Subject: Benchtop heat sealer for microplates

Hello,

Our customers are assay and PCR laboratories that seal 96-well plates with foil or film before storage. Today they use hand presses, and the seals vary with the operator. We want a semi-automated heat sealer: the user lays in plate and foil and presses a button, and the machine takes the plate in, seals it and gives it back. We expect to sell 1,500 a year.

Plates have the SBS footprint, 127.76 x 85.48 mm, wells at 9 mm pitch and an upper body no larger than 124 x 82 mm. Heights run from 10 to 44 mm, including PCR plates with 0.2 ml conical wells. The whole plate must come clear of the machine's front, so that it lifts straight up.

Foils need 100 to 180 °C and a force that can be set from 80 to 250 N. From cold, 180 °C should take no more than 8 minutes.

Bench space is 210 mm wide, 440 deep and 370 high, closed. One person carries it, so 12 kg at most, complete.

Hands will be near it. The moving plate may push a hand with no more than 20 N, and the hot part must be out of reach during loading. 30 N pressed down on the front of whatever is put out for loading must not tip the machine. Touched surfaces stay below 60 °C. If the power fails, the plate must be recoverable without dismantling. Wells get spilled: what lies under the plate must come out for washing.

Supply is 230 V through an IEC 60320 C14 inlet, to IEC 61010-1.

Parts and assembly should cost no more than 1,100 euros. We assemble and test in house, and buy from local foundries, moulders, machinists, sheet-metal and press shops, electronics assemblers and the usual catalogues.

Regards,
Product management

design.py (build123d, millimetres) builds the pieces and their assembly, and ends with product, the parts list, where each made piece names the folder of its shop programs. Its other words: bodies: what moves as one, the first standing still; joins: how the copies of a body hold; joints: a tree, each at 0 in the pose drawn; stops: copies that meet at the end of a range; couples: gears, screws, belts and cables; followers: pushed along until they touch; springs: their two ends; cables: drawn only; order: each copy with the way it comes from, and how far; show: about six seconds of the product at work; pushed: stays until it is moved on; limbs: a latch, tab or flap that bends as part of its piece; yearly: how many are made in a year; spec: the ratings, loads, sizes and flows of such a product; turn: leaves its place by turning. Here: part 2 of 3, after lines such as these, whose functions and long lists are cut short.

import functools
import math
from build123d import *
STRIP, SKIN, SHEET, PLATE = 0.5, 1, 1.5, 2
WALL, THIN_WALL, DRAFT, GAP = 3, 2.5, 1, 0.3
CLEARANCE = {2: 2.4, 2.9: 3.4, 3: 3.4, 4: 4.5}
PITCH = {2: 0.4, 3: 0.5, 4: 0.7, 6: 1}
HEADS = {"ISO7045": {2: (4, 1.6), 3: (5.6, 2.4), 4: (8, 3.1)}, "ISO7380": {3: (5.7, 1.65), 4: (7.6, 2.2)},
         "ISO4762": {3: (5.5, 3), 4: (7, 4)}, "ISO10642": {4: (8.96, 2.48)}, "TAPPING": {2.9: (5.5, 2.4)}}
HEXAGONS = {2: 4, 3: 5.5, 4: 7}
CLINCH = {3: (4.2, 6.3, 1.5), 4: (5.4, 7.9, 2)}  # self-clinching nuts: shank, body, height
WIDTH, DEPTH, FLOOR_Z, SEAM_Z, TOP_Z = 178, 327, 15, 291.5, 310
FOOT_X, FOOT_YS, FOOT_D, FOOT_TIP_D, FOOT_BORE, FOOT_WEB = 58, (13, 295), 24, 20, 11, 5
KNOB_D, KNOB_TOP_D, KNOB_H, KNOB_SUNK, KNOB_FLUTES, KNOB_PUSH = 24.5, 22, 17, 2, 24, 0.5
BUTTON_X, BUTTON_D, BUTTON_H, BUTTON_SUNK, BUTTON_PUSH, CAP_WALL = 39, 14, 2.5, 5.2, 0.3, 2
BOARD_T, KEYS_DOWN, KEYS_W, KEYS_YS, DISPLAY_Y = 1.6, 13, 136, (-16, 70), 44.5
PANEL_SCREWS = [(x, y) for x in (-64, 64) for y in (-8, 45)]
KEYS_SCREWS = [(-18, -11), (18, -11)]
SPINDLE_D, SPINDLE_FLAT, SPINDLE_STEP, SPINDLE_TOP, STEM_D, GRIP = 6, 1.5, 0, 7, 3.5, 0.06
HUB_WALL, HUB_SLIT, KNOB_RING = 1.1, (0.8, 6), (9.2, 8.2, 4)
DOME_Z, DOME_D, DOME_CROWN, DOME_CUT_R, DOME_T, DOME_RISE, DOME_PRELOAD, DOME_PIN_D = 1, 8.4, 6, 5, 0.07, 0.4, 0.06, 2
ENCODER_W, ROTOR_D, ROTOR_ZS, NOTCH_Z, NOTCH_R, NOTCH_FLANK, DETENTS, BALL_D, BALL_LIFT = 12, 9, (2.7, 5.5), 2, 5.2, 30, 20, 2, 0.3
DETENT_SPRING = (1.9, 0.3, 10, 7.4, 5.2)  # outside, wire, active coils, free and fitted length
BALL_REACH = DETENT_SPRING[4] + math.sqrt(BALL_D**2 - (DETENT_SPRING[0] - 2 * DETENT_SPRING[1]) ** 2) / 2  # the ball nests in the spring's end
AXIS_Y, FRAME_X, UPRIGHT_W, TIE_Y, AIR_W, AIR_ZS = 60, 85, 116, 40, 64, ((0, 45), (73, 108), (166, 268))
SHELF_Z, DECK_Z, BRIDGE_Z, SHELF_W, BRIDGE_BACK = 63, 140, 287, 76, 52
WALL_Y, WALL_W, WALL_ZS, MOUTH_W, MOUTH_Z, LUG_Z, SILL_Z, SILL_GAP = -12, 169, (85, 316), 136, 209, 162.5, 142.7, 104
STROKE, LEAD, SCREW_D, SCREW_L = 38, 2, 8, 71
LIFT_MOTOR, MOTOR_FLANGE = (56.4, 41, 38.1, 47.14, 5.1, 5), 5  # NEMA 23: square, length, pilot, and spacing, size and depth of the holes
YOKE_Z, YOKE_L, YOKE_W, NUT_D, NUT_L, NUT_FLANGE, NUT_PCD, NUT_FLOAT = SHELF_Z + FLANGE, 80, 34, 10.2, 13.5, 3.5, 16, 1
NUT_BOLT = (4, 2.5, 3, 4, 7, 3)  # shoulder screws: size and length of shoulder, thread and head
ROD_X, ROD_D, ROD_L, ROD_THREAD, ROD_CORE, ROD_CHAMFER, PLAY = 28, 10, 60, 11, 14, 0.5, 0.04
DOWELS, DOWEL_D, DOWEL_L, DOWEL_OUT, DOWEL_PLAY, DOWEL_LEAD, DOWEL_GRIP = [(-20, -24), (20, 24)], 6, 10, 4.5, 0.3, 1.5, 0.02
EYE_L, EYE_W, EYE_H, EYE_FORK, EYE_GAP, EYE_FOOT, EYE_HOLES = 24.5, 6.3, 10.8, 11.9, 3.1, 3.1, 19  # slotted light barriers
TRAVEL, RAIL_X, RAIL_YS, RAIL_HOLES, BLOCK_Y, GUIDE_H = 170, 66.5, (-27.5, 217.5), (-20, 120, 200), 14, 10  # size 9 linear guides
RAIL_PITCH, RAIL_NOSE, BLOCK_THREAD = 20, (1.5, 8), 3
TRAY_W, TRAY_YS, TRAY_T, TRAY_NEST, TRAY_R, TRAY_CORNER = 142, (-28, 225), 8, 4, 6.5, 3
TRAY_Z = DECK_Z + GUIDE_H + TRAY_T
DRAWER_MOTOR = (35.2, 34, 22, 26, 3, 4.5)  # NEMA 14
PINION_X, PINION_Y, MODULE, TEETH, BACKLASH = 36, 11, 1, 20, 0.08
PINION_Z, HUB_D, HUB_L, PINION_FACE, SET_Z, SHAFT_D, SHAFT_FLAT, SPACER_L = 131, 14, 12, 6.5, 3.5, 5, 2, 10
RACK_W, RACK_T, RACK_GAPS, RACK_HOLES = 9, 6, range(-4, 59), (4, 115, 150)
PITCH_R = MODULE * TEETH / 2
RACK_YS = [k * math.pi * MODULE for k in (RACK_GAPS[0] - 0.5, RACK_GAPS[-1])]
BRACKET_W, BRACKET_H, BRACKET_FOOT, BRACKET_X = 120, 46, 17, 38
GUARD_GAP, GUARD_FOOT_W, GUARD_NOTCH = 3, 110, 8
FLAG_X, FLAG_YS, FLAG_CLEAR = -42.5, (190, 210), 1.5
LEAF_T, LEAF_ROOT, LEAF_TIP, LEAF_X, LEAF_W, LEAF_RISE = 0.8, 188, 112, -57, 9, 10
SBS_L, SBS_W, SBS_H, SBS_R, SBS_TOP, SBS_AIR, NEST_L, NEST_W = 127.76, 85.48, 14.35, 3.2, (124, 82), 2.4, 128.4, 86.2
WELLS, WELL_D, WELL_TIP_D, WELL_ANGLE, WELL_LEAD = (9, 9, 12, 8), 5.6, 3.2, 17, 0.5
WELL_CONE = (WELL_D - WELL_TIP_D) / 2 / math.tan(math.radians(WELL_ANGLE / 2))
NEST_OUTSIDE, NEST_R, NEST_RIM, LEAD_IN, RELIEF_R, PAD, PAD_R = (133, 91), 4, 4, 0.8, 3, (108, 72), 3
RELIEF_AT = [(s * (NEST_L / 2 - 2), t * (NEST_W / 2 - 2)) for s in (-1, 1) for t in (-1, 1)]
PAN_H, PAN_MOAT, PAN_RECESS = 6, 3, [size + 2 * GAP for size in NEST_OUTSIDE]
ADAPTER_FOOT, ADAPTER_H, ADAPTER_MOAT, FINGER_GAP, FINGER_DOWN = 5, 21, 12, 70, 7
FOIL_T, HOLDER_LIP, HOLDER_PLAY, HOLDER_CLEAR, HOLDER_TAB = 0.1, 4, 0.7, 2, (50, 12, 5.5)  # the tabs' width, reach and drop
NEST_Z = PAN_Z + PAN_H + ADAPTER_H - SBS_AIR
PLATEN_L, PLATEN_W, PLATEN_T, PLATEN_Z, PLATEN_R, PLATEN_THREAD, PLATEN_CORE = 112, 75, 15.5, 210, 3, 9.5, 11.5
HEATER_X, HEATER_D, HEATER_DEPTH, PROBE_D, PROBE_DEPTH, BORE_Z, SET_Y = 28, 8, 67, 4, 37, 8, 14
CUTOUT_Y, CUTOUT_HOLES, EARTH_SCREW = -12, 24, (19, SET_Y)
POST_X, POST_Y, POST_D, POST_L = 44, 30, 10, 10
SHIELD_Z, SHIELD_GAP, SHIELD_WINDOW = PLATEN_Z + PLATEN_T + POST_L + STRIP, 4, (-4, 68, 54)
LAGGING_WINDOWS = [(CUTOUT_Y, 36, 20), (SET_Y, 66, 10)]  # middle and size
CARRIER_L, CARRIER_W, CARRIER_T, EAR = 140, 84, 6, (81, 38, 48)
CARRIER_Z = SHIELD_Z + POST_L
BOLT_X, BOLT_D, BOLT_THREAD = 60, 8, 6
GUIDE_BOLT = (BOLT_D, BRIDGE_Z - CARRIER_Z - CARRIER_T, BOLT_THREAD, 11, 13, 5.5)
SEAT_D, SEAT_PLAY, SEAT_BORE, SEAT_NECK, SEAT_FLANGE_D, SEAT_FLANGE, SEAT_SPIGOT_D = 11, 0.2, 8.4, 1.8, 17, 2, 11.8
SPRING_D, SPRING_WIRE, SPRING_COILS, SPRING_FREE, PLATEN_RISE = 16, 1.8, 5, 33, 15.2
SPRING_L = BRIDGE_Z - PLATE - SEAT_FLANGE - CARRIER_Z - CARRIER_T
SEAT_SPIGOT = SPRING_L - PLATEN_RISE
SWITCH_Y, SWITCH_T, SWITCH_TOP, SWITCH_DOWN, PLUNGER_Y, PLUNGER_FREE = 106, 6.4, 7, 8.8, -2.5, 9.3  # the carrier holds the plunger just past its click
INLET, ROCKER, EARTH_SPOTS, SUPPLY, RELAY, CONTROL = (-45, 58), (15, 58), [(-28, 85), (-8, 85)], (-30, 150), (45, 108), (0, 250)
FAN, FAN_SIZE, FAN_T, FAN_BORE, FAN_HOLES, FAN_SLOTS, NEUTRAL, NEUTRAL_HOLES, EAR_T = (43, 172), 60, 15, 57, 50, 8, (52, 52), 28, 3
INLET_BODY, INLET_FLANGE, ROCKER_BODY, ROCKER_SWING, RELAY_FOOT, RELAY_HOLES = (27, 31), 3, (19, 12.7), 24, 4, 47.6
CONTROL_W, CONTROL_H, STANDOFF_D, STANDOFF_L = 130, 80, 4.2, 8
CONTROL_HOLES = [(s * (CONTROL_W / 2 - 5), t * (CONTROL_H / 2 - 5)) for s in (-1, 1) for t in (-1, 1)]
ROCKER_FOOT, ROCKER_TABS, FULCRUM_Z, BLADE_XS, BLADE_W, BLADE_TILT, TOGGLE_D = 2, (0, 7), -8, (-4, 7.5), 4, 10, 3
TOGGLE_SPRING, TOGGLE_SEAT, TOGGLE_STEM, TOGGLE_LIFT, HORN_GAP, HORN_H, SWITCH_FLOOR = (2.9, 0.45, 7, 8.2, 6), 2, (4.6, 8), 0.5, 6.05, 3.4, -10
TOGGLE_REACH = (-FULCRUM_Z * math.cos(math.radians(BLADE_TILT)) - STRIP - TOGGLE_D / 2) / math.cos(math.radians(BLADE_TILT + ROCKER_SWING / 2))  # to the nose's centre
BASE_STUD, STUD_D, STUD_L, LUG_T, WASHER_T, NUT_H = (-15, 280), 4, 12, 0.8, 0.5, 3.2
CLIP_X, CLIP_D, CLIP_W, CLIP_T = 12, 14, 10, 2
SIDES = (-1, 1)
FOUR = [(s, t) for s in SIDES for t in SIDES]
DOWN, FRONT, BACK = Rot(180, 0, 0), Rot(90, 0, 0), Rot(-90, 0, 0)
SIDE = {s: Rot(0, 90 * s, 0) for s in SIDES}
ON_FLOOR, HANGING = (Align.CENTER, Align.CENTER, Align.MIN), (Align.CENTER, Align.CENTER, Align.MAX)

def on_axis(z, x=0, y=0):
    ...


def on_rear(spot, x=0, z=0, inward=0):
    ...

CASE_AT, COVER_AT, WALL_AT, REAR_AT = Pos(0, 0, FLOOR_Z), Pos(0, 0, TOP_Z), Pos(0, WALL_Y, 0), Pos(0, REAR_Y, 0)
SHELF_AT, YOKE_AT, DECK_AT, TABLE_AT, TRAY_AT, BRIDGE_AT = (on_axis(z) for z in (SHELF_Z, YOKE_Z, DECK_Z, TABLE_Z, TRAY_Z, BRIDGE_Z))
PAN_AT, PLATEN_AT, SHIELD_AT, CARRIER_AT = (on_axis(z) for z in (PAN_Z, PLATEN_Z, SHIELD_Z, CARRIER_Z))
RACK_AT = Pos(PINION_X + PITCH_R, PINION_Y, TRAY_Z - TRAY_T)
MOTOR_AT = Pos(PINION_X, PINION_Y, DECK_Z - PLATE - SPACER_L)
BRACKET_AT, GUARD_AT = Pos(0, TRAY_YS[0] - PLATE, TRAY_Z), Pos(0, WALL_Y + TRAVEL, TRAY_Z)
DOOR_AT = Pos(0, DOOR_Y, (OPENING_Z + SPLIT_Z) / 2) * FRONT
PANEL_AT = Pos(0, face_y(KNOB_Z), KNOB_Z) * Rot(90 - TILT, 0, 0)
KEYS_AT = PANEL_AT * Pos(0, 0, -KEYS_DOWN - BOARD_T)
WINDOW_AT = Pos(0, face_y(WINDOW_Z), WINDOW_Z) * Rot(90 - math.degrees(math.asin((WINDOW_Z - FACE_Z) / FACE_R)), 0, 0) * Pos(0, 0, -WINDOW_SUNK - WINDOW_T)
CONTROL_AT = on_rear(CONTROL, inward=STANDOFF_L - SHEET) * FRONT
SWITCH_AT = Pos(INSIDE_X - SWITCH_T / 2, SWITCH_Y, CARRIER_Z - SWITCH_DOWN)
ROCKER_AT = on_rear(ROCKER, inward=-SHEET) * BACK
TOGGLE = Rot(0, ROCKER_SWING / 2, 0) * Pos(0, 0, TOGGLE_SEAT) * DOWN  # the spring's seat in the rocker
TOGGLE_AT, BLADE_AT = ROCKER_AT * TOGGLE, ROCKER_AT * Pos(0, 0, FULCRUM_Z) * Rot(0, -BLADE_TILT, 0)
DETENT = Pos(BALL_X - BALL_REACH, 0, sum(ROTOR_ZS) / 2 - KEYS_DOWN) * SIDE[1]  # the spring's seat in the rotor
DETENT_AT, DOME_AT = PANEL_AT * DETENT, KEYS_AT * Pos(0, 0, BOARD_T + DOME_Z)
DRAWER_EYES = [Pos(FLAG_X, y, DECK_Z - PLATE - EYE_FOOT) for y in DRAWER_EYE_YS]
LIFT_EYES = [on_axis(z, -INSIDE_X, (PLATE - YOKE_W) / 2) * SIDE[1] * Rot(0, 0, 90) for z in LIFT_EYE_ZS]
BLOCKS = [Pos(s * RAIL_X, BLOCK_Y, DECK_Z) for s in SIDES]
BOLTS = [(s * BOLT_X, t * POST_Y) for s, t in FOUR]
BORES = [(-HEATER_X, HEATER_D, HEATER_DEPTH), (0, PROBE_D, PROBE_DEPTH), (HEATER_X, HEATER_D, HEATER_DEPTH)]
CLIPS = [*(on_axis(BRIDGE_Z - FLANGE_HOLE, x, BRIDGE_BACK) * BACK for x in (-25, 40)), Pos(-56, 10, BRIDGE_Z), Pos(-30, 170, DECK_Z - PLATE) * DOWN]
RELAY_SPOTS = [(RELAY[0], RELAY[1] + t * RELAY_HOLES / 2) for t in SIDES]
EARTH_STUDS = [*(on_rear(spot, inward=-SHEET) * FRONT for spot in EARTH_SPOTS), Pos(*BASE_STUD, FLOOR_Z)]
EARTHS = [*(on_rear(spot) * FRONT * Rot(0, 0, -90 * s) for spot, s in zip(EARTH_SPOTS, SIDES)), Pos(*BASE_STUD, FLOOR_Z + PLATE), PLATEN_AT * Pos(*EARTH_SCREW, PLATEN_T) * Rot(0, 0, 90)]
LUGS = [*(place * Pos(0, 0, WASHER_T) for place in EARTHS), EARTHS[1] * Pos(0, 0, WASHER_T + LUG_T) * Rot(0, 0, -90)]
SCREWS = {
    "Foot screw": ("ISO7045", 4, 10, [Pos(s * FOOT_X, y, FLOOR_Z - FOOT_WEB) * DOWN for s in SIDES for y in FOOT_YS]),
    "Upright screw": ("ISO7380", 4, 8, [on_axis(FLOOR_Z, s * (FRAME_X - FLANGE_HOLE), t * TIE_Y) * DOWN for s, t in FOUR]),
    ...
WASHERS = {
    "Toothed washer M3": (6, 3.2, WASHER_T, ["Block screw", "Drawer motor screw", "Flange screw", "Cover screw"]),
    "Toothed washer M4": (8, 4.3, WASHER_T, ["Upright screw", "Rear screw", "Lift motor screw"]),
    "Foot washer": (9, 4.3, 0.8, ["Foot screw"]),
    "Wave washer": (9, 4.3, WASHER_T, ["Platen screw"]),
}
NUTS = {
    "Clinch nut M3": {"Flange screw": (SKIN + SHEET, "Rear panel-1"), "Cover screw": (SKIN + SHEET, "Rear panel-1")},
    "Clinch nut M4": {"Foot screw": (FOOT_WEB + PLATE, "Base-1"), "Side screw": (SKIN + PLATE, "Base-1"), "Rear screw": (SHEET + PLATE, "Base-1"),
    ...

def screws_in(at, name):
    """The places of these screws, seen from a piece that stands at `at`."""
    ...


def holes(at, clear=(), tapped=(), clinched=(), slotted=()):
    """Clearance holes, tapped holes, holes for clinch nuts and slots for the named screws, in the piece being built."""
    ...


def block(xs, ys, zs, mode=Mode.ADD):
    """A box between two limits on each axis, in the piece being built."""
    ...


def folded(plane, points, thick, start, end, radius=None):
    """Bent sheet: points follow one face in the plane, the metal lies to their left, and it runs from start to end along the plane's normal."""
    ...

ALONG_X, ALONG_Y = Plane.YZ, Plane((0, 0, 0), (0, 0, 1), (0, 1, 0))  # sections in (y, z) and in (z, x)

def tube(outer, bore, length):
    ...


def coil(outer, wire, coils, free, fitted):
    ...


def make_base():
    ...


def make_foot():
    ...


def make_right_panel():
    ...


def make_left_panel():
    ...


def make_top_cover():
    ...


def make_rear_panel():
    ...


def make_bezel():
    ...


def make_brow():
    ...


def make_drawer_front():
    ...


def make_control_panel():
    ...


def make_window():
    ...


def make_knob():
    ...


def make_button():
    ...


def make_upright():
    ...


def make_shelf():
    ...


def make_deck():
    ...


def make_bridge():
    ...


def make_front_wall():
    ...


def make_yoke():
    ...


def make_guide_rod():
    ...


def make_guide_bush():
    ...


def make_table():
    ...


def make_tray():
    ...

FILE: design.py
def make_rack():
    """It ends in a whole tooth on a free tail, which springs aside if it meets a tip of the pinion as the drawer is refitted."""
    step, slope = math.pi * MODULE, math.tan(math.radians(20))
    tip, root = (step / 4 + BACKLASH / 2 + slope * rise * MODULE for rise in (1, -1.25))
    with BuildPart() as rack:
        with BuildSketch():
            with Locations((-MODULE, RACK_YS[0])):
                Rectangle(RACK_W, RACK_YS[1] - RACK_YS[0], align=Align.MIN)
            with Locations(*[(0, k * step) for k in RACK_GAPS]):
                Polygon((-MODULE, -tip), (1.25 * MODULE, -root), (1.25 * MODULE, root), (-MODULE, tip), align=None, mode=Mode.SUBTRACT)
        extrude(amount=-RACK_T)
        holes(RACK_AT, [], ["Rack screw"])
    return rack.part


def make_pinion():
    base, root, tip = PITCH_R * math.cos(math.radians(20)), PITCH_R - 1.25 * MODULE, PITCH_R + MODULE
    involute = lambda r: math.sqrt((r / base) ** 2 - 1) - math.acos(base / r)
    half = lambda r: (math.pi * MODULE / 2 - BACKLASH) / (2 * PITCH_R) + involute(PITCH_R) - involute(max(r, base))
    flank = lambda s, radii: [(r * math.cos(half(r)), s * r * math.sin(half(r))) for r in radii]
    with BuildSketch() as tooth:
        with BuildLine():
            for s in SIDES:
                Polyline((0, 0), *flank(s, [base]))
                Spline(flank(s, [base + (tip - base) * k / 4 for k in range(5)]))
            ThreePointArc(*flank(-1, [tip]), (tip, 0), *flank(1, [tip]))
        make_face()
    with BuildPart() as pinion:
        Cylinder(HUB_D / 2, HUB_L, align=ON_FLOOR)
        with BuildSketch(Plane.XY.offset(HUB_L)):
            Circle(root)
            with PolarLocations(0, TEETH):
                add(tooth.sketch)
        extrude(amount=PINION_FACE)
        Hole(SHAFT_D / 2)
        with Locations(Pos(0, 0, SET_Z) * SIDE[-1]):
            Cylinder(1.5, HUB_D, align=ON_FLOOR, mode=Mode.SUBTRACT)
    return pinion.part


def make_drawer_bracket():
    with BuildPart() as bracket:
        add(folded(ALONG_X, [(0, BRACKET_H), (0, 0), (BRACKET_FOOT, 0)], PLATE, -BRACKET_W / 2, BRACKET_W / 2))
        holes(BRACKET_AT, slotted=["Bracket screw", "Door screw"])  # the slots even out the gap round the drawer front
    return bracket.part


def make_finger_guard():
    """The drawer's back wall, which shuts the mouth in front of the hot platen while the drawer is out."""
    half, height = MOUTH_W / 2 - GUARD_GAP, MOUTH_Z - GUARD_GAP - TRAY_Z
    with BuildPart() as guard:
        add(folded(ALONG_X, [(0, height), (0, 0), (BRACKET_FOOT, 0)], SKIN, -GUARD_FOOT_W / 2, GUARD_FOOT_W / 2))
        block((-half, half), (0, SKIN), (GUARD_NOTCH, height))
        fillet(guard.edges().filter_by(Axis.Y).group_by(Axis.Z)[-1], 2)
        holes(GUARD_AT, ["Guard screw"])
    return guard.part


def make_release_tab():
    """A leaf whose shoulder stops the open drawer until its tip is pressed down; its root carries the flag for the light barriers."""
    edge, leg, slope = -TRAY_W / 2, FLAG_X + LEAF_T / 2, math.tan(math.radians(LEAF_RISE))
    root, tip, (near, far) = LEAF_ROOT - AXIS_Y, LEAF_TIP - AXIS_Y, (y - AXIS_Y for y in FLAG_YS)
    shoulder, bottom = WALL_Y + SHEET + TRAVEL - AXIS_Y, DECK_Z + FLAG_CLEAR - TRAY_Z
    with BuildPart() as tab:
        for y, outer in ((tip, LEAF_X - LEAF_W), (shoulder, edge)):
            add(folded(ALONG_X, [(y, (root - y) * slope), (root, 0), (far, 0)], LEAF_T, outer, LEAF_X, 4 * LEAF_T))
        add(folded(ALONG_Y, [(LEAF_T, edge), (LEAF_T, leg), (bottom, leg)], LEAF_T, near, far, 4 * LEAF_T))
        holes(TRAY_AT, ["Tab screw"])
    return tab.part


def nest(pad, moat):
    """The hollow of an SBS nest, with a lead-in and relieved corners. Its pad enters the plate's skirt and bears the wells; the moat round it keeps spills."""
    with BuildPart() as hollow:
        with BuildSketch(Plane.XY.offset(pad - moat)):
            Rectangle(NEST_L, NEST_W)
            with Locations(*RELIEF_AT):
                Circle(RELIEF_R)
        extrude(amount=moat + NEST_RIM)
        with BuildSketch(Plane.XY.offset(pad + NEST_RIM - LEAD_IN)):
            RectangleRounded(NEST_L, NEST_W, 1)
        extrude(amount=LEAD_IN, taper=-45)
        with BuildSketch(Plane.XY.offset(pad - moat)):
            RectangleRounded(*PAD, PAD_R)
        extrude(amount=moat, mode=Mode.SUBTRACT)
    return hollow.part


def make_support_pan():
    """Carries plates of 29 to 48 mm, or the adapter. It holds 50 ml of spill, and lifts out for washing."""
    with BuildPart() as support:
        with BuildSketch():
            RectangleRounded(*NEST_OUTSIDE, NEST_R)
        extrude(amount=PAN_H + NEST_RIM)
        add(nest(PAN_H, PAN_MOAT), mode=Mode.SUBTRACT)
        with Locations(*DOWELS):  # reamed under size, for the dowels hang by their fit alone
            Hole((DOWEL_D - DOWEL_GRIP) / 2)
    return support.part


def make_adapter():
    """Raises plates of 9 to 28 mm on an SBS foot. Flat wells lie on its pad, and those of PCR plates sit in 96 blind cones."""
    with BuildPart() as well:
        with BuildSketch(Plane.XZ):
            Polygon((0, 0), (0, -ADAPTER_MOAT), (WELL_TIP_D / 2, -ADAPTER_MOAT), (WELL_TIP_D / 2, -WELL_LEAD - WELL_CONE), (WELL_D / 2, -WELL_LEAD),
                    (WELL_D / 2 + WELL_LEAD, 0), align=None)
        revolve()
    with BuildPart() as adapter:
        with BuildSketch():
            RectangleRounded(SBS_L, SBS_W, SBS_R)
        extrude(amount=ADAPTER_FOOT)
        with BuildSketch(Plane.XY.offset(ADAPTER_FOOT)):
            RectangleRounded(*NEST_OUTSIDE, NEST_R)
        extrude(amount=ADAPTER_H + NEST_RIM - ADAPTER_FOOT)
        add(nest(ADAPTER_H, ADAPTER_MOAT), mode=Mode.SUBTRACT)
        for t in SIDES:
            block((-FINGER_GAP / 2, FINGER_GAP / 2), (t * PAD[1] / 2, t * NEST_W), (ADAPTER_H - FINGER_DOWN, ADAPTER_H + NEST_RIM), Mode.SUBTRACT)
        with Locations((0, 0, ADAPTER_H)), GridLocations(*WELLS):
            add(well.part, mode=Mode.SUBTRACT)
    return adapter.part


def make_seal_holder():
    """An open frame on the foil's margin: the platen passes through it, so it stays cool. Its lips reach down round the plate's top and end in two tabs."""
    x, y = (size / 2 + HOLDER_PLAY + STRIP for size in SBS_TOP)
    inset, (width, reach, drop) = 3 * STRIP, HOLDER_TAB
    with BuildPart() as holder:
        add(folded(ALONG_Y, [(-HOLDER_LIP, -x), (STRIP, -x), (STRIP, x), (-HOLDER_LIP, x)], STRIP, inset - y, y - inset))
        add(folded(ALONG_X, [(y, -HOLDER_LIP), (y, STRIP), (-y, STRIP), (-y, -HOLDER_LIP)], STRIP, 2 * inset - x, x - 2 * inset))
        add(folded(ALONG_X, [(y + reach, -drop), (y, -drop), (y, STRIP), (-y, STRIP), (-y, -drop), (-y - reach, -drop)], STRIP, -width / 2, width / 2))
        fillet([edge for edge in holder.edges().filter_by(Axis.Z) if abs(edge.center().Y) > y + reach / 2], 5)
        with BuildSketch():
            RectangleRounded(PLATEN_L + 2 * HOLDER_CLEAR, PLATEN_W + 2 * HOLDER_CLEAR, PLATEN_R + HOLDER_CLEAR)
        extrude(amount=STRIP, mode=Mode.SUBTRACT)
    return holder.part


# ---------------------------------------------------------------- sealing head

def make_platen():
    with BuildPart() as platen:
        with BuildSketch():
            RectangleRounded(PLATEN_L, PLATEN_W, PLATEN_R)
        extrude(amount=PLATEN_T)
        for x, d, depth in BORES:
            with Locations(Pos(x, PLATEN_W / 2, BORE_Z) * BACK):
                Hole(d / 2, depth)
            with Locations((x, SET_Y, PLATEN_T)):
                Hole(1.5, PLATEN_T - BORE_Z)
        for name in ("Platen screw", "Cut-out screw", "Earth screw"):
            d = SCREWS[name][1]
            with Locations(*[(place.position.X, place.position.Y, PLATEN_T) for place in screws_in(PLATEN_AT, name)]):
                Hole(d / 2, PLATEN_THREAD)
                Hole((d - PITCH[d]) / 2, PLATEN_CORE)
    return platen.part


def make_lagging():
    """Lies between platen and shield, and is kept by the posts in its corners."""
    with BuildPart() as lagging:
        with BuildSketch():
            Rectangle(PLATEN_L, 2 * POST_Y - POST_D - 2 * GAP)
            Rectangle(2 * POST_X - POST_D - 2 * GAP, PLATEN_W)
            for y, length, width in LAGGING_WINDOWS:
                with Locations((0, y)):
                    RectangleRounded(length, width, 4, mode=Mode.SUBTRACT)
        extrude(amount=POST_L)
    return lagging.part


def make_heat_shield():
    """Clamped halfway up the posts, with air between it and the carrier. The cut-out and the set screws are reached through its window."""
    half, front, skirt = PLATEN_L / 2 + SHIELD_GAP, -PLATEN_W / 2 - SHIELD_GAP, PLATEN_Z + 3 - SHIELD_Z
    with BuildPart() as shield:
        add(folded(ALONG_Y, [(skirt, -half), (0, -half), (0, half), (skirt, half)], STRIP, front + 3 * STRIP, PLATEN_W / 2))
        add(folded(ALONG_X, [(PLATEN_W / 2, 0), (front, 0), (front, skirt)], STRIP, 3 * STRIP - half, half - 3 * STRIP))
        with BuildSketch(), Locations((0, SHIELD_WINDOW[0])):
            RectangleRounded(*SHIELD_WINDOW[1:], 5)
        extrude(amount=-STRIP, mode=Mode.SUBTRACT)
        holes(SHIELD_AT, ["Platen screw"])
    return shield.part


def make_carrier():
    with BuildPart() as carrier:
        with BuildSketch() as outline:
            Rectangle(CARRIER_L, CARRIER_W)
            with Locations((EAR[0], EAR[2])):  # the ear rests on the microswitch
                Rectangle(25, 18, align=Align.MAX)
            fillet(outline.vertices(), 2.5)
            RectangleRounded(64, 50, 8, mode=Mode.SUBTRACT)
        extrude(amount=CARRIER_T)
        with Locations(*BOLTS):
            Hole(BOLT_THREAD / 2)
        holes(CARRIER_AT, ["Platen screw"])
    return carrier.part


def make_spring_seat():
    """Kept in the bridge by its spring. Its wide bore lets the hot carrier grow, and its end stops the carrier before the spring is solid."""
    with BuildPart() as seat:
        Cylinder((SEAT_D - SEAT_PLAY) / 2, SEAT_NECK, align=ON_FLOOR)
        Cylinder(SEAT_FLANGE_D / 2, SEAT_FLANGE, align=HANGING)
        Cylinder(SEAT_SPIGOT_D / 2, SEAT_FLANGE + SEAT_SPIGOT, align=HANGING)
        Hole(SEAT_BORE / 2)
    return seat.part


def make_spring():
    return tube(SPRING_D, SPRING_D - 2 * SPRING_WIRE, SPRING_L)


# ---------------------------------------------------------------- boards

def circuit_board(width, ys, screws):
    with BuildPart() as board:
        with BuildSketch():
            with Locations((0, sum(ys) / 2)):
                Rectangle(width, ys[1] - ys[0])
            with Locations(*screws):
                Circle(1.6, mode=Mode.SUBTRACT)
        extrude(amount=BOARD_T)
    return board.part


def make_display_board():
    with BuildPart() as board:
        add(circuit_board(KEYS_W, KEYS_YS, PANEL_SCREWS + KEYS_SCREWS))
        with BuildSketch(), GridLocations(0, 11.2, 1, 2):  # slots for the encoder's lugs
            SlotOverall(2.8, 1.5)
        extrude(amount=BOARD_T, mode=Mode.SUBTRACT)
    return board.part


def make_control_board():
    return circuit_board(CONTROL_W, (-CONTROL_H / 2, CONTROL_H / 2), CONTROL_HOLES)


# ---------------------------------------------------------------- bought parts: outlines and mountings of usual catalogue types

@functools.cache
def make_screw(standard, d, length):
    head_d, head_h = HEADS[standard][d]
    with BuildPart() as screw:
        Cylinder(d / 2, length, align=HANGING)
        if standard == "ISO10642":
            Cone(d / 2, head_d / 2, head_h, align=HANGING)
        else:
            Cylinder(head_d / 2, head_h, align=ON_FLOOR)
            fillet(screw.edges().sort_by(Axis.Z)[-1], head_h * (0.1 if standard == "ISO4762" else 0.6))
        with BuildSketch(screw.faces().sort_by(Axis.Z)[-1]):
            if standard in ("ISO7045", "TAPPING"):
                Rectangle(d, d / 5)
                Rectangle(d / 5, d)
            else:
                RegularPolygon(d / 3, 6, major_radius=False)
        extrude(amount=-0.6 * head_h, mode=Mode.SUBTRACT)
    return screw.part


def screws(name):
    washer = sum(thick for _, _, thick, names in WASHERS.values() if name in names)
    return [place * Pos(0, 0, washer) * make_screw(*SCREWS[name][:3]) for place in SCREWS[name][3]]


def served(names):
    """Name, number and place of each of these screws."""
    return [(name, k + 1, place) for name in names for k, place in enumerate(SCREWS[name][3])]


def washers(kind):
    washer = tube(*WASHERS[kind][:3])
    return [place * washer for _, _, place in served(WASHERS[kind][3])]


def nuts(kind, nut):
    return [place * Pos(0, 0, -NUTS[kind][name][0]) * DOWN * nut for name, _, place in served(NUTS[kind])]


def make_pin(d, length, align=HANGING):
    with BuildPart() as pin:
        Cylinder(d / 2, length, align=align)
    return pin.part


def make_nut(d, height):
    with BuildPart() as nut:
        with BuildSketch():
            RegularPolygon(HEXAGONS[d] / 2, 6, major_radius=False)
        extrude(amount=height)
        Hole(d / 2)
    return nut.part


def make_clinch_nut(d):
    shank, body, height = CLINCH[d]
    with BuildPart() as nut:
        Cylinder(body / 2, height, align=ON_FLOOR)
        Cylinder(shank / 2, 0.9, align=HANGING)
        Hole(d / 2)
    return nut.part


def make_cable_clip():
    with BuildPart() as clip:
        block((-CLIP_W / 2, CLIP_X), (-CLIP_W / 2, CLIP_W / 2), (0, CLIP_T))
        Hole(CLEARANCE[4] / 2)
        with Locations(Pos(CLIP_X, 0, CLIP_D / 2) * FRONT):
            Cylinder(CLIP_D / 2, CLIP_W)
            Hole(CLIP_D / 2 - 1)
    return clip.part


def make_stepper(square, length, pilot, spacing, hole, depth, flange=0):
    with BuildPart() as motor:
        Box(square, square, length, align=HANGING)
        chamfer(motor.edges().filter_by(Axis.Z), 2)
        Cylinder(pilot / 2, 1.6, align=ON_FLOOR)
        Hole(SHAFT_D / 2 + 0.02)
        with GridLocations(spacing, spacing, 2, 2):
            Hole(hole / 2, depth)
            if flange:
                with Locations((0, 0, -flange)):
                    Box(10, 10, length, align=HANGING, mode=Mode.SUBTRACT)
    return motor.part


def make_lead_screw():
    with BuildPart() as screw:
        with Locations((0, 0, -LIFT_MOTOR[1])):
            Cylinder(SHAFT_D / 2 - 0.01, SCREW_L, align=ON_FLOOR)
            Box(1, SHAFT_D, 3, mode=Mode.SUBTRACT)  # slot for a screwdriver
        with Locations((0, 0, SCREW_L)):
            Cylinder(SCREW_D / 2, SCREW_L - 2, align=HANGING)
    return screw.part


def make_motor_shaft():
    with BuildPart() as shaft:
        Cylinder(SHAFT_D / 2 - 0.01, 40)
        block((-SHAFT_D, -SHAFT_FLAT), (-SHAFT_D, SHAFT_D), (3, 20), Mode.SUBTRACT)
    return shaft.part


def make_lead_nut():
    with BuildPart() as nut:
        Cylinder(11, NUT_FLANGE, align=HANGING)
        Cylinder(NUT_D / 2, NUT_L, align=HANGING)
        Hole(SCREW_D / 2)
        with PolarLocations(NUT_PCD / 2, 4):
            Hole(1.5)
    return nut.part


def make_rail():
    with BuildPart() as rail:
        block((-4.5, 4.5), (RAIL_YS[0], RAIL_YS[1] - RAIL_NOSE[1]), (GUIDE_H - 6.5, GUIDE_H))
        extrude(rail.faces().sort_by(Axis.Y)[-1], RAIL_NOSE[1], taper=math.degrees(math.atan2(*RAIL_NOSE)))
        with Locations(*[Pos(0, y, GUIDE_H - 6.5) * DOWN for y in range(RAIL_HOLES[0], RAIL_HOLES[-1] + 1, RAIL_PITCH)]):
            CounterBoreHole(1.75, 3, 3.5)
    return rail.part


def make_rail_block():
    with BuildPart() as slider:
        Box(20, 39.9, 8, align=ON_FLOOR)
        block((-4.53, 4.53), (-20, 20), (GUIDE_H - 6.53, GUIDE_H), Mode.SUBTRACT)
        with GridLocations(15, 16, 2, 2):
            Hole(1.5, BLOCK_THREAD)
    return slider.part


def make_light_barrier():
    with BuildPart() as barrier:
        Box(EYE_L, EYE_W, EYE_FOOT, align=ON_FLOOR)
        Box(EYE_FORK, EYE_W, EYE_H, align=ON_FLOOR)
        block((-EYE_GAP / 2, EYE_GAP / 2), (-EYE_W, EYE_W), (EYE_FOOT, EYE_H), Mode.SUBTRACT)
        with GridLocations(EYE_HOLES, 0, 2, 1):
            Hole(1.65)
    return barrier.part


def make_microswitch():
    with BuildPart() as switch:
        block((-SWITCH_T / 2, SWITCH_T / 2), (-10, 10), (-3, SWITCH_TOP))
        with Locations((0, PLUNGER_Y, SWITCH_DOWN)):
            Hole(1.23, 5)
        with Locations(*[Pos(0, t * 4.75) * SIDE[1] for t in SIDES]):
            Hole(1.2)
        for y in (-8, 8):
            block((-1, 1), (y - 0.3, y + 0.3), (-7, -3))
    return switch.part


def make_shoulder_screw(d, length, thread, thread_length, head_d, head_h):
    with BuildPart() as bolt:
        Cylinder(head_d / 2, head_h, align=ON_FLOOR)
        Cylinder((d - PLAY) / 2, length, align=HANGING)
        Cylinder(thread / 2, length + thread_length, align=HANGING)
    return bolt.part


def make_cutout():
    with BuildPart() as cutout:
        with BuildSketch():
            SlotOverall(CUTOUT_HOLES + 7, 8)
            with GridLocations(CUTOUT_HOLES, 0, 2, 1):
                Circle(1.6, mode=Mode.SUBTRACT)
        extrude(amount=STRIP)
        Cylinder(8, 11, align=ON_FLOOR)
        Cylinder(2, 15, align=ON_FLOOR)  # reset button
        for s in SIDES:
            block((-3, 3), (s * 4, s * 15), (11, 11.8))
    return cutout.part


def make_ring_terminal():
    with BuildPart() as lug:
        Cylinder(4, LUG_T, align=ON_FLOOR)
        block((-2, 2), (0, 14), (0, LUG_T))
        block((-2, 2), (7, 14), (0, 3))
        Hole(2.15)
    return lug.part


def make_inlet():
    with BuildPart() as inlet:  # IEC 60320 C14
        with BuildSketch():
            RectangleRounded(44, 36, 6)
            with GridLocations(36, 0, 2, 1):
                Circle(1.7, mode=Mode.SUBTRACT)
        extrude(amount=INLET_FLANGE)
        Box(*INLET_BODY, 18, align=HANGING)
        block((-12.2, 12.2), (-13.5, 3), (-14, 3), Mode.SUBTRACT)
        block((-11, 11), (6, 14), (3, 3.5))  # fuse drawer
        for x, y, tip in ((-7, -3, -2), (7, -3, -2), (0, -7, 1)):
            block((x - 1, x + 1), (y - 2, y + 2), (-25, tip))
    return inlet.part


def make_mains_switch():
    half = BLADE_W / 2 + 0.5
    with BuildPart() as switch:
        Box(21, 15, 2, align=ON_FLOOR)
        Box(*ROCKER_BODY, 11, align=HANGING)
        for s in SIDES:
            block((s * ROCKER_BODY[0] / 2, s * (ROCKER_BODY[0] / 2 + 0.5)), (-3, 3), (-SHEET - 2, -SHEET))
        for x in ROCKER_TABS:
            block((x - 0.4, x + 0.4), (-2.4, 2.4), (-17, -11))
        with BuildSketch(Plane.XZ):  # the rocker's foot lands on a ledge at each end of its swing
            with Locations(*[Rot(0, 0, angle) * Pos(0, -ROCKER_FOOT) for angle in (0, ROCKER_SWING)]):
                Rectangle(24, 8, align=(Align.CENTER, Align.MIN))
            Rectangle(17, 10, mode=Mode.INTERSECT)
        extrude(amount=5.05, both=True, mode=Mode.SUBTRACT)
        block((-8.5, 8.5), (-half, half), (SWITCH_FLOOR, 0), Mode.SUBTRACT)
        with BuildSketch(Plane.XZ):  # the common terminal's edge, the fixed contact, and the rest for the open blade
            Polygon((0, FULCRUM_Z), (-1, SWITCH_FLOOR), (1, SWITCH_FLOOR), align=None)
            for s, x in zip(SIDES, BLADE_XS):
                with Locations(Pos(0, FULCRUM_Z) * Rot(0, 0, -s * BLADE_TILT) * Pos(x - s, 0)):
                    Rectangle(2, 1.7, align=(Align.CENTER, Align.MAX))
        extrude(amount=half, both=True)
        for s in SIDES:  # lugs in the blade's notches keep it on the edge
            block((-0.4, 0.4), (s * (BLADE_W / 2 - 0.5), s * half), (SWITCH_FLOOR, FULCRUM_Z + 0.8))
        with Locations(FRONT):
            Hole(1.03, 6)
    return switch.part


def make_rocker():
    with BuildPart() as rocker:
        with BuildSketch(Plane.XZ):
            Polygon((-6, -ROCKER_FOOT), (6, -ROCKER_FOOT), (7, 2.2), (0, 3), (-6, 5.4), (-7, 2.2), align=None)
        extrude(amount=5, both=True)
        Cylinder(1, 11.8, rotation=(90, 0, 0))
        with Locations(TOGGLE):  # the stem guides spring and plunger
            Cylinder(TOGGLE_STEM[0] / 2, TOGGLE_STEM[1], align=ON_FLOOR)
            Cylinder((TOGGLE_D + PLAY) / 2, TOGGLE_STEM[1], align=ON_FLOOR, mode=Mode.SUBTRACT)
    return rocker.part


def make_rocker_spring():
    return coil(*TOGGLE_SPRING)


def make_rocker_plunger():
    length = TOGGLE_SEAT + TOGGLE_REACH - TOGGLE_SPRING[4]
    with BuildPart() as plunger:
        Cylinder(TOGGLE_D / 2, length, align=ON_FLOOR)
        with Locations((0, 0, length)):
            Sphere(TOGGLE_D / 2, arc_size1=0, align=ON_FLOOR)
    return plunger.part


def make_contact_blade():
    with BuildPart() as blade:
        block(BLADE_XS, (-BLADE_W / 2, BLADE_W / 2), (0, STRIP))
        for s in SIDES:  # by these horns the rocker's stem forces over a blade that sticks
            block((s * HORN_GAP / 2, s * (HORN_GAP / 2 + STRIP)), (-0.75, 0.75), (0, HORN_H))
        with GridLocations(0, BLADE_W, 1, 2):
            Box(1.1, 1.2, STRIP, align=ON_FLOOR, mode=Mode.SUBTRACT)
    return blade.part


def make_supply():
    with BuildPart() as supply:
        Box(82, 99, 30, align=ON_FLOOR)
        block((-41, 41), (-49.5, -35), (14, 30), Mode.SUBTRACT)
        with Locations((0, -42, 14)), GridLocations(9.5, 0, 5, 1):
            Cylinder(3, 2, align=ON_FLOOR)
        with GridLocations(0, 55, 1, 2):
            Hole(1.5, 5)
    return supply.part


def make_relay():
    with BuildPart() as relay:
        Box(45, 58, 23, align=ON_FLOOR)
        for t in SIDES:
            block((-6, 6), (t * 18, t * 29), (RELAY_FOOT, 23), Mode.SUBTRACT)
        with GridLocations(0, RELAY_HOLES, 1, 2):
            Hole(CLEARANCE[4] / 2)
        with Locations((0, 0, 23)), GridLocations(28, 44, 2, 2):
            Cylinder(4, 2, align=ON_FLOOR)
    return relay.part


def make_fan():
    with BuildPart() as fan:
        with BuildSketch():
            RectangleRounded(FAN_SIZE, FAN_SIZE, 4)
            with GridLocations(FAN_HOLES, FAN_HOLES, 2, 2):
                Circle(CLEARANCE[3] / 2, mode=Mode.SUBTRACT)
        extrude(amount=EAR_T)
        Cylinder(FAN_BORE / 2 + 1, FAN_T, align=ON_FLOOR)
        Hole(FAN_BORE / 2)
        Box(2, FAN_BORE + 1, 2, align=ON_FLOOR)
        Cylinder(12, FAN_T - 1, align=ON_FLOOR)
        with Locations((0, 0, 8)), PolarLocations(19, 7):
            Box(16, 11, 1, rotation=(40, 0, 0))
    return fan.part


def make_terminal_block():
    with BuildPart() as terminal:
        Box(NEUTRAL_HOLES + 8, 12, EAR_T, align=ON_FLOOR)
        Box(NEUTRAL_HOLES - 10, 12, 14, align=ON_FLOOR)
        with GridLocations(NEUTRAL_HOLES, 0, 2, 1):
            Hole(CLEARANCE[3] / 2)
    return terminal.part


def make_encoder():
    step = 180 / DETENTS
    crest = NOTCH_R * math.cos(math.radians(NOTCH_FLANK)) / math.cos(math.radians(NOTCH_FLANK - step))
    with BuildPart() as encoder:
        Box(ENCODER_W, ENCODER_W, ROTOR_ZS[1], align=ON_FLOOR)
        with BuildSketch(Plane.XY.offset(NOTCH_Z)):
            Polygon(*[Vector(crest if k % 2 else NOTCH_R, 0).rotate(Axis.Z, k * step) for k in range(2 * DETENTS)], align=None)
        extrude(amount=ROTOR_ZS[1] - NOTCH_Z, mode=Mode.SUBTRACT)
        with Locations((0, 0, DOME_Z)):  # the dome's feet stand on one contact, and its crown lands on the other
            Cylinder(DOME_D / 2 + 0.1, NOTCH_Z - DOME_Z, align=ON_FLOOR, mode=Mode.SUBTRACT)
            Hole(DOME_CROWN / 2, DOME_PRELOAD + KNOB_PUSH - DOME_RISE)
    return encoder.part


def make_encoder_bush():
    with BuildPart() as bush:
        Box(ENCODER_W, ENCODER_W, 1, align=ON_FLOOR)
        Cylinder(3.6, 6, align=ON_FLOOR)
        Hole(SPINDLE_D / 2 + 0.03)
    return bush.part


def make_encoder_shaft():
    with BuildPart() as shaft:
        with Locations((0, 0, SPINDLE_TOP)):
            Cylinder(SPINDLE_D / 2, SPINDLE_TOP + KEYS_DOWN - ROTOR_ZS[1], align=HANGING)
            Cylinder(DOME_PIN_D / 2, SPINDLE_TOP + KEYS_DOWN - DOME_Z - DOME_RISE - DOME_T + DOME_PRELOAD, align=HANGING)
        with Locations((0, 0, ROTOR_ZS[0] - KEYS_DOWN)):
            Cylinder(ROTOR_D / 2, ROTOR_ZS[1] - ROTOR_ZS[0], align=ON_FLOOR)
        with Locations(DETENT):
            Cylinder((BALL_D + PLAY) / 2, ROTOR_D, align=ON_FLOOR, mode=Mode.SUBTRACT)
        block((SPINDLE_FLAT, SPINDLE_D), (-SPINDLE_D, SPINDLE_D), (SPINDLE_STEP, KNOB_H), Mode.SUBTRACT)
    return shaft.part


def dome_form(low, high):
    """The dome's shape, between two heights of its feet."""
    radius = (DOME_D**2 / 4 + DOME_RISE**2) / (2 * DOME_RISE)
    with BuildPart() as form:
        with BuildSketch(Plane.XZ):
            with BuildLine():
                under = RadiusArc((0, DOME_RISE + low), (DOME_D / 2, low), radius)
                over = RadiusArc((0, DOME_RISE + high), (DOME_D / 2, high), radius)
                for end in (0, 1):
                    Line(under @ end, over @ end)
            make_face()
        revolve()
        with PolarLocations(DOME_CROWN / 2 + DOME_CUT_R, 4, 45):  # four legs are left
            Hole(DOME_CUT_R)
    return form.part


def make_snap_dome():
    return dome_form(0, DOME_T)


def make_detent_spring():
    return coil(*DETENT_SPRING)


def make_detent_ball():
    with BuildPart() as ball:
        Sphere(BALL_D / 2)
    return ball.part


def make_key_switch():
    with BuildPart() as switch:
        Box(6, 6, 3.6, align=ON_FLOOR)
        with Locations((0, 0, 3.6)):
            Hole(STEM_D / 2 + 0.03, 2.6)
    return switch.part

def make_display():
    with BuildPart() as display:
        with GridLocations(66, 38, 2, 2):
            Cylinder(2, 2, align=ON_FLOOR)
        block((-5, 5), (19, 21.5), (0, 2))
        block((-35.5, 35.5), (-21.75, 21.75), (2, 3))
        block((-31, 31), (-18, 18), (3, 4.6))
    return display.part


def make_microplate():
    with BuildPart() as plate:
        for size, height in (((SBS_L, SBS_W), 2.41), (SBS_TOP, SBS_H)):
            with BuildSketch():
                RectangleRounded(*size, SBS_R)
            extrude(amount=height)
        Box(SBS_TOP[0] - 2, SBS_TOP[1] - 2, SBS_AIR, align=ON_FLOOR, mode=Mode.SUBTRACT)
        with Locations((0, 0, SBS_H)), GridLocations(*WELLS):
            Hole(3.45, 10.9)
    return plate.part


def make_foil():
    with BuildPart() as foil:
        Box(SBS_TOP[0] - 1, SBS_TOP[1] - 2, FOIL_T, align=ON_FLOOR)
    return foil.part


if __name__ == "__main__":
    foot, upright, rod, bush, seat, spring, button = (make() for make in (
        make_foot, make_upright, make_guide_rod, make_guide_bush, make_spring_seat, make_spring, make_button))
    rail, slider, barrier, key, lug = (make() for make in (make_rail, make_rail_block, make_light_barrier, make_key_switch, make_ring_terminal))
    bolt, nut_bolt = make_shoulder_screw(*GUIDE_BOLT), make_shoulder_screw(*NUT_BOLT)
    post, dowel = tube(POST_D, CLEARANCE[4], POST_L), make_pin(DOWEL_D, DOWEL_L, ON_FLOOR)
    set_screw, spacer, standoff, washer = make_pin(3, 4), tube(6, 3.2, SPACER_L), tube(STANDOFF_D, 3, STANDOFF_L), tube(8, 4.3, WASHER_T)
    stud, nut, lock_nut, clip = make_pin(STUD_D, STUD_L, ON_FLOOR), make_nut(4, NUT_H), make_nut(4, 5), make_cable_clip()
    heater, stem = make_pin(HEATER_D - PLAY, HEATER_DEPTH + 3), make_pin(STEM_D, KEYS_DOWN + BUTTON_H - CAP_WALL - 1 - BUTTON_PUSH)
    assembly = Compound(children=[
        CASE_AT * make_base(),  # Base-1
        *[Pos(s * FOOT_X, y) * foot for s in SIDES for y in FOOT_YS],  # Foot
        CASE_AT * make_left_panel(),  # Left panel-1
        CASE_AT * make_right_panel(),  # Right panel-1
        COVER_AT * make_top_cover(),  # Top cover-1
        COVER_AT * make_brow(),  # Brow-1
        REAR_AT * make_rear_panel(),  # Rear panel-1
        Location() * make_bezel(),  # Bezel-1
        PANEL_AT * make_control_panel(),  # Control panel-1
        WINDOW_AT * make_window(),  # Window-1
        PANEL_AT * make_knob(),  # Knob-1
        PANEL_AT * Pos(0, 0, SPINDLE_STEP + GAP) * tube(*KNOB_RING),  # Knob ring-1
        *[PANEL_AT * Pos(s * BUTTON_X, 0) * button for s in SIDES],  # Button
        KEYS_AT * make_display_board(),  # Display board-1
        KEYS_AT * Pos(0, DISPLAY_Y, BOARD_T) * make_display(),  # Display-1
        KEYS_AT * Pos(0, 0, BOARD_T) * make_encoder(),  # Encoder-1
        KEYS_AT * Pos(0, 0, BOARD_T + ROTOR_ZS[1]) * make_encoder_bush(),  # Encoder bush-1
        PANEL_AT * make_encoder_shaft(),  # Encoder shaft-1
        DOME_AT * make_snap_dome(),  # Snap dome-1
        DETENT_AT * make_detent_spring(),  # Detent spring-1
        DETENT_AT * Pos(0, 0, BALL_REACH) * make_detent_ball(),  # Detent ball-1
        *[KEYS_AT * Pos(s * BUTTON_X, 0, BOARD_T) * key for s in SIDES],  # Key switch
        *[PANEL_AT * Pos(s * BUTTON_X, 0, BUTTON_H - CAP_WALL) * stem for s in SIDES],  # Key stem
        *[on_axis(FLOOR_Z + PLATE, s * FRAME_X) * Rot(0, 0, 90 - 90 * s) * upright for s in SIDES],  # Upright
        SHELF_AT * make_shelf(),  # Shelf-1
        DECK_AT * make_deck(),  # Deck-1
        BRIDGE_AT * make_bridge(),  # Bridge-1
        WALL_AT * make_front_wall(),  # Front wall-1
        on_axis(SHELF_Z - PLATE) * make_stepper(*LIFT_MOTOR, MOTOR_FLANGE),  # Lift motor-1
        on_axis(SHELF_Z - PLATE) * make_lead_screw(),  # Lead screw-1
        on_axis(YOKE_Z - PLATE) * make_lead_nut(),  # Lead nut-1
        YOKE_AT * make_yoke(),  # Yoke-1
        *[on_axis(YOKE_Z - PLATE + NUT_BOLT[1], s * NUT_PCD / 2) * nut_bolt for s in SIDES],  # Nut bolt
        *[on_axis(YOKE_Z, s * ROD_X) * rod for s in SIDES],  # Guide rod
        *[on_axis(DECK_Z - PLATE, s * ROD_X) * bush for s in SIDES],  # Guide bush
        TABLE_AT * make_table(),  # Table-1
        *[place * barrier for place in DRAWER_EYES + LIFT_EYES],  # Light barrier
        MOTOR_AT * make_stepper(*DRAWER_MOTOR),  # Drawer motor-1
        MOTOR_AT * make_motor_shaft(),  # Motor shaft-1
        *[place * Pos(0, 0, -PLATE - SPACER_L) * spacer for place in SCREWS["Drawer motor screw"][3]],  # Motor spacer
        Pos(PINION_X, PINION_Y, PINION_Z) * make_pinion(),  # Pinion-1
        Pos(PINION_X - SHAFT_FLAT - 4, PINION_Y, PINION_Z + SET_Z) * SIDE[-1] * set_screw,  # Set screw-1
        *[place * slider for place in BLOCKS],  # Rail block
        *[Pos(s * RAIL_X, 0, DECK_Z) * rail for s in SIDES],  # Rail
        TRAY_AT * make_tray(),  # Tray-1
        RACK_AT * make_rack(),  # Rack-1
        TRAY_AT * make_release_tab(),  # Release tab-1
        BRACKET_AT * make_drawer_bracket(),  # Drawer bracket-1
        DOOR_AT * make_drawer_front(),  # Drawer front-1
        GUARD_AT * make_finger_guard(),  # Finger guard-1
        PAN_AT * make_support_pan(),  # Support pan-1
        *[PAN_AT * Pos(x, y, -DOWEL_OUT) * dowel for x, y in DOWELS],  # Dowel
        PAN_AT * Pos(0, 0, PAN_H) * make_adapter(),  # Adapter-1
        on_axis(NEST_Z) * make_microplate(),  # Microplate-1
        on_axis(NEST_Z + SBS_H) * make_foil(),  # Foil-1
        on_axis(NEST_Z + SBS_H + FOIL_T) * make_seal_holder(),  # Seal holder-1
        PLATEN_AT * make_platen(),  # Platen-1
        *[PLATEN_AT * Pos(s * HEATER_X, PLATEN_W / 2 + 4, BORE_Z) * BACK * heater for s in SIDES],  # Heater
        PLATEN_AT * Pos(0, PLATEN_W / 2 + 4, BORE_Z) * BACK * make_pin(PROBE_D - PLAY, PROBE_DEPTH + 3),  # Temperature probe-1
        *[PLATEN_AT * Pos(x, SET_Y, BORE_Z + (d - PLAY) / 2 + 4) * set_screw for x, d, _ in BORES],  # Set screw
        PLATEN_AT * Pos(0, CUTOUT_Y, PLATEN_T) * make_cutout(),  # Thermal cut-out-1
        PLATEN_AT * Pos(0, 0, PLATEN_T) * make_lagging(),  # Lagging-1
        *[on_axis(z, s * POST_X, t * POST_Y) * post for z in (PLATEN_Z + PLATEN_T, SHIELD_Z) for s, t in FOUR],  # Insulating post
        SHIELD_AT * make_heat_shield(),  # Heat shield-1
        CARRIER_AT * make_carrier(),  # Carrier-1
        *[on_axis(CARRIER_Z + CARRIER_T, x, y) * spring for x, y in BOLTS],  # Spring
        *[on_axis(BRIDGE_Z - PLATE, x, y) * seat for x, y in BOLTS],  # Spring seat
        *[on_axis(BRIDGE_Z, x, y) * bolt for x, y in BOLTS],  # Guide bolt
        SWITCH_AT * make_microswitch(),  # Microswitch-1
        SWITCH_AT * Pos(0, PLUNGER_Y, SWITCH_DOWN) * make_pin(2.4, 4.5),  # Microswitch plunger-1
        on_rear(INLET, inward=-SHEET) * BACK * make_inlet(),  # Mains inlet-1
        ROCKER_AT * make_mains_switch(),  # Mains switch-1
        ROCKER_AT * make_rocker(),  # Rocker-1
        TOGGLE_AT * make_rocker_spring(),  # Rocker spring-1
        TOGGLE_AT * Pos(0, 0, TOGGLE_SPRING[4]) * make_rocker_plunger(),  # Rocker plunger-1
        BLADE_AT * make_contact_blade(),  # Contact blade-1
        *[place * stud for place in EARTH_STUDS],  # Earth stud
        *[place * washer for place in EARTHS],  # Earth washer
        *[place * lug for place in LUGS],  # Ring terminal
        *[LUGS[k] * Pos(0, 0, LUG_T) * nut for k in (0, 4, 2)],  # Earth nut
        *[on_rear(spot, inward=-SHEET) * FRONT * stud for spot in RELAY_SPOTS],  # Relay stud
        *[on_rear(spot, inward=RELAY_FOOT) * FRONT * lock_nut for spot in RELAY_SPOTS],  # Relay nut
        *[place * clip for place in CLIPS],  # Cable clip
        on_rear(SUPPLY) * FRONT * make_supply(),  # Power supply-1
        on_rear(RELAY) * FRONT * make_relay(),  # Solid-state relay-1
        on_rear(FAN) * FRONT * make_fan(),  # Fan-1
        on_rear(NEUTRAL) * FRONT * make_terminal_block(),  # Terminal block-1
        *[on_rear(CONTROL, x, z, -SHEET) * FRONT * standoff for x, z in CONTROL_HOLES],  # Standoff
        CONTROL_AT * make_control_board(),  # Control board-1
        *screws("Foot screw"),  # Foot screw
        *screws("Upright screw"),  # Upright screw
        *screws("Shelf screw"),  # Shelf screw
        *screws("Deck screw"),  # Deck screw
        *screws("Bridge screw"),  # Bridge screw
        *screws("Wall screw"),  # Wall screw
        *screws("Lift motor screw"),  # Lift motor screw
        *screws("Rod screw"),  # Rod screw
        *screws("Table screw"),  # Table screw
        *screws("Bush screw"),  # Bush screw
        *screws("Barrier screw"),  # Barrier screw
        *screws("Drawer motor screw"),  # Drawer motor screw
        *screws("Block screw"),  # Block screw
        *screws("Rail screw"),  # Rail screw
        *screws("Rack screw"),  # Rack screw
        *screws("Tab screw"),  # Tab screw
        *screws("Bracket screw"),  # Bracket screw
        *screws("Guard screw"),  # Guard screw
        *screws("Door screw"),  # Door screw
        *screws("Platen screw"),  # Platen screw
        *screws("Cut-out screw"),  # Cut-out screw
        *screws("Earth screw"),  # Earth screw
        *screws("Switch screw"),  # Switch screw
        *screws("Bezel screw"),  # Bezel screw
        *screws("Panel screw"),  # Panel screw
        *screws("Brow screw"),  # Brow screw
        *screws("Rear screw"),  # Rear screw
        *screws("Inlet screw"),  # Inlet screw
        *screws("Fan screw"),  # Fan screw
        *screws("Terminal screw"),  # Terminal screw
        *screws("Supply screw"),  # Supply screw
        *screws("Clip screw"),  # Clip screw
        *screws("Board screw"),  # Board screw
        *screws("Side screw"),  # Side screw
        *screws("Flange screw"),  # Flange screw
        *screws("Cover screw"),  # Cover screw
        *washers("Toothed washer M3"),  # Toothed washer M3
        *washers("Toothed washer M4"),  # Toothed washer M4
        *washers("Foot washer"),  # Foot washer
        *washers("Wave washer"),  # Wave washer
        *nuts("Clinch nut M3", make_clinch_nut(3)),  # Clinch nut M3
        *nuts("Clinch nut M4", make_clinch_nut(4)),  # Clinch nut M4
        *nuts("Lock nut", make_nut(3, 4)),  # Lock nut
        *nuts("Switch nut", make_nut(2, 1.6)),  # Switch nut
    ])


# ---------------------------------------------------------------- product

X, Y, Z, NX, NY, NZ = [1, 0, 0], [0, 1, 0], [0, 0, 1], [-1, 0, 0], [0, -1, 0], [0, 0, -1]
OUT, IN = (list(Plane(PANEL_AT).z_dir * s) for s in (1, -1))
GREY, PAINT, BLUE, ZINC, ANODISED = "#d3d7dd plastic", "#d9d9db paint", "#1f5c9e plastic", "zinc steel", "aluminium"
PINION_TURN, SCREW_TURN = math.degrees(TRAVEL / PITCH_R), 360 * STROKE / LEAD
OPEN = {"pinion": PINION_TURN}
GUIDE = "miniature linear ball guide size 9, separable: long block with retained balls, rail 245 with a tapered end"
MAINS_SWITCH = f"snap-in rocker switch 250 V 6 A, 5 N; toggle sprung at 3.9 N/mm, free length {TOGGLE_SPRING[3]}"
ENCODER = f"rotary encoder 11 mm with push switch 4 N, {DETENTS} detents of 15 N mm; sprung at 2 N/mm, free length {DETENT_SPRING[3]}"


def spot(place, x=0, y=0, z=0):
    return list((place * Pos(x, y, z)).position)


def copies(name, *numbers):
    return [f"{name}-{n}" for n in numbers or range(1, len(SCREWS[name][3]) + 1)]


def four(name):
    return copies(name, 1, 2, 3, 4)


def two(name):
    return copies(name, 1, 2)


def made(name, material, finish, **more):
    return {name: {"folder": name.lower().replace(" ", "_"), "material": material, "finish": finish, **more}}


def bought(what, finish, grams, **more):
    return {"bought": what, "finish": finish, "grams": grams, **more}


def threads(d, places, start, end, pitch=None, male=False):
    return [{"male": male, "d": d, "pitch": pitch or PITCH[d], "from": spot(place, z=start), "to": spot(place, z=end)} for place in places]


def put(names, way=Z, travel=40):
    return {"put": [names] if isinstance(names, str) else names, "from": way, "travel": travel}


def along(parts, sense, travel):
    """Steps that bring these (copy, place) each along its own axis."""
    ways = {}
    for copy, place in parts:
        ways.setdefault(tuple(round(sense * v, 6) + 0.0 for v in Plane(place).z_dir), []).append(copy)
    return [put(names, list(way), travel) for way, names in ways.items()]


# Copy, screw and place of each washer and nut, and for a nut what it is clinched in
WASHER_COPIES = [(f"{kind}-{n + 1}", f"{name}-{k}", place) for kind in WASHERS for n, (name, k, place) in enumerate(served(WASHERS[kind][3]))]
NUT_COPIES = [(f"{kind}-{n + 1}", f"{name}-{k}", place, ((grips[name][1:] or (None,)) * k)[k - 1])
              for kind, grips in NUTS.items() for n, (name, k, place) in enumerate(served(grips))]


def drive(name, *numbers):
    """Steps that fit these screws with their washers and loose nuts."""
    names = copies(name, *numbers)
    return [*along([(copy, place) for copy, screw, place in WASHER_COPIES if screw in names], 1, 4),
            *along([(f"{name}-{k}", place) for _, k, place in served([name]) if f"{name}-{k}" in names], 1, SCREWS[name][2] + 2),
            *along([(copy, place) for copy, screw, place, host in NUT_COPIES if screw in names and not host], -1, 7)]


def clinch(piece):
    return along([(copy, place) for copy, _, place, host in NUT_COPIES if host == piece], -1, 4)


def earth(n, way, *more):
    lugs = [put(f"Ring terminal-{k}", way, 12) for k in (n, *more)]
    return [put(f"Earth washer-{n}", way, 12), *lugs, *([put(f"Earth nut-{n}", way, 12)] if n < len(EARTHS) else drive("Earth screw"))]


def group(name, first, *steps):
    return {"group": name, "steps": [{"put": [first]}, *steps]}


def slide(name, on, at, axis, end, **more):
    return {"name": name, "type": "slide", "on": on, "moves": name, "at": at, "axis": axis, "range": [0, end], **more}
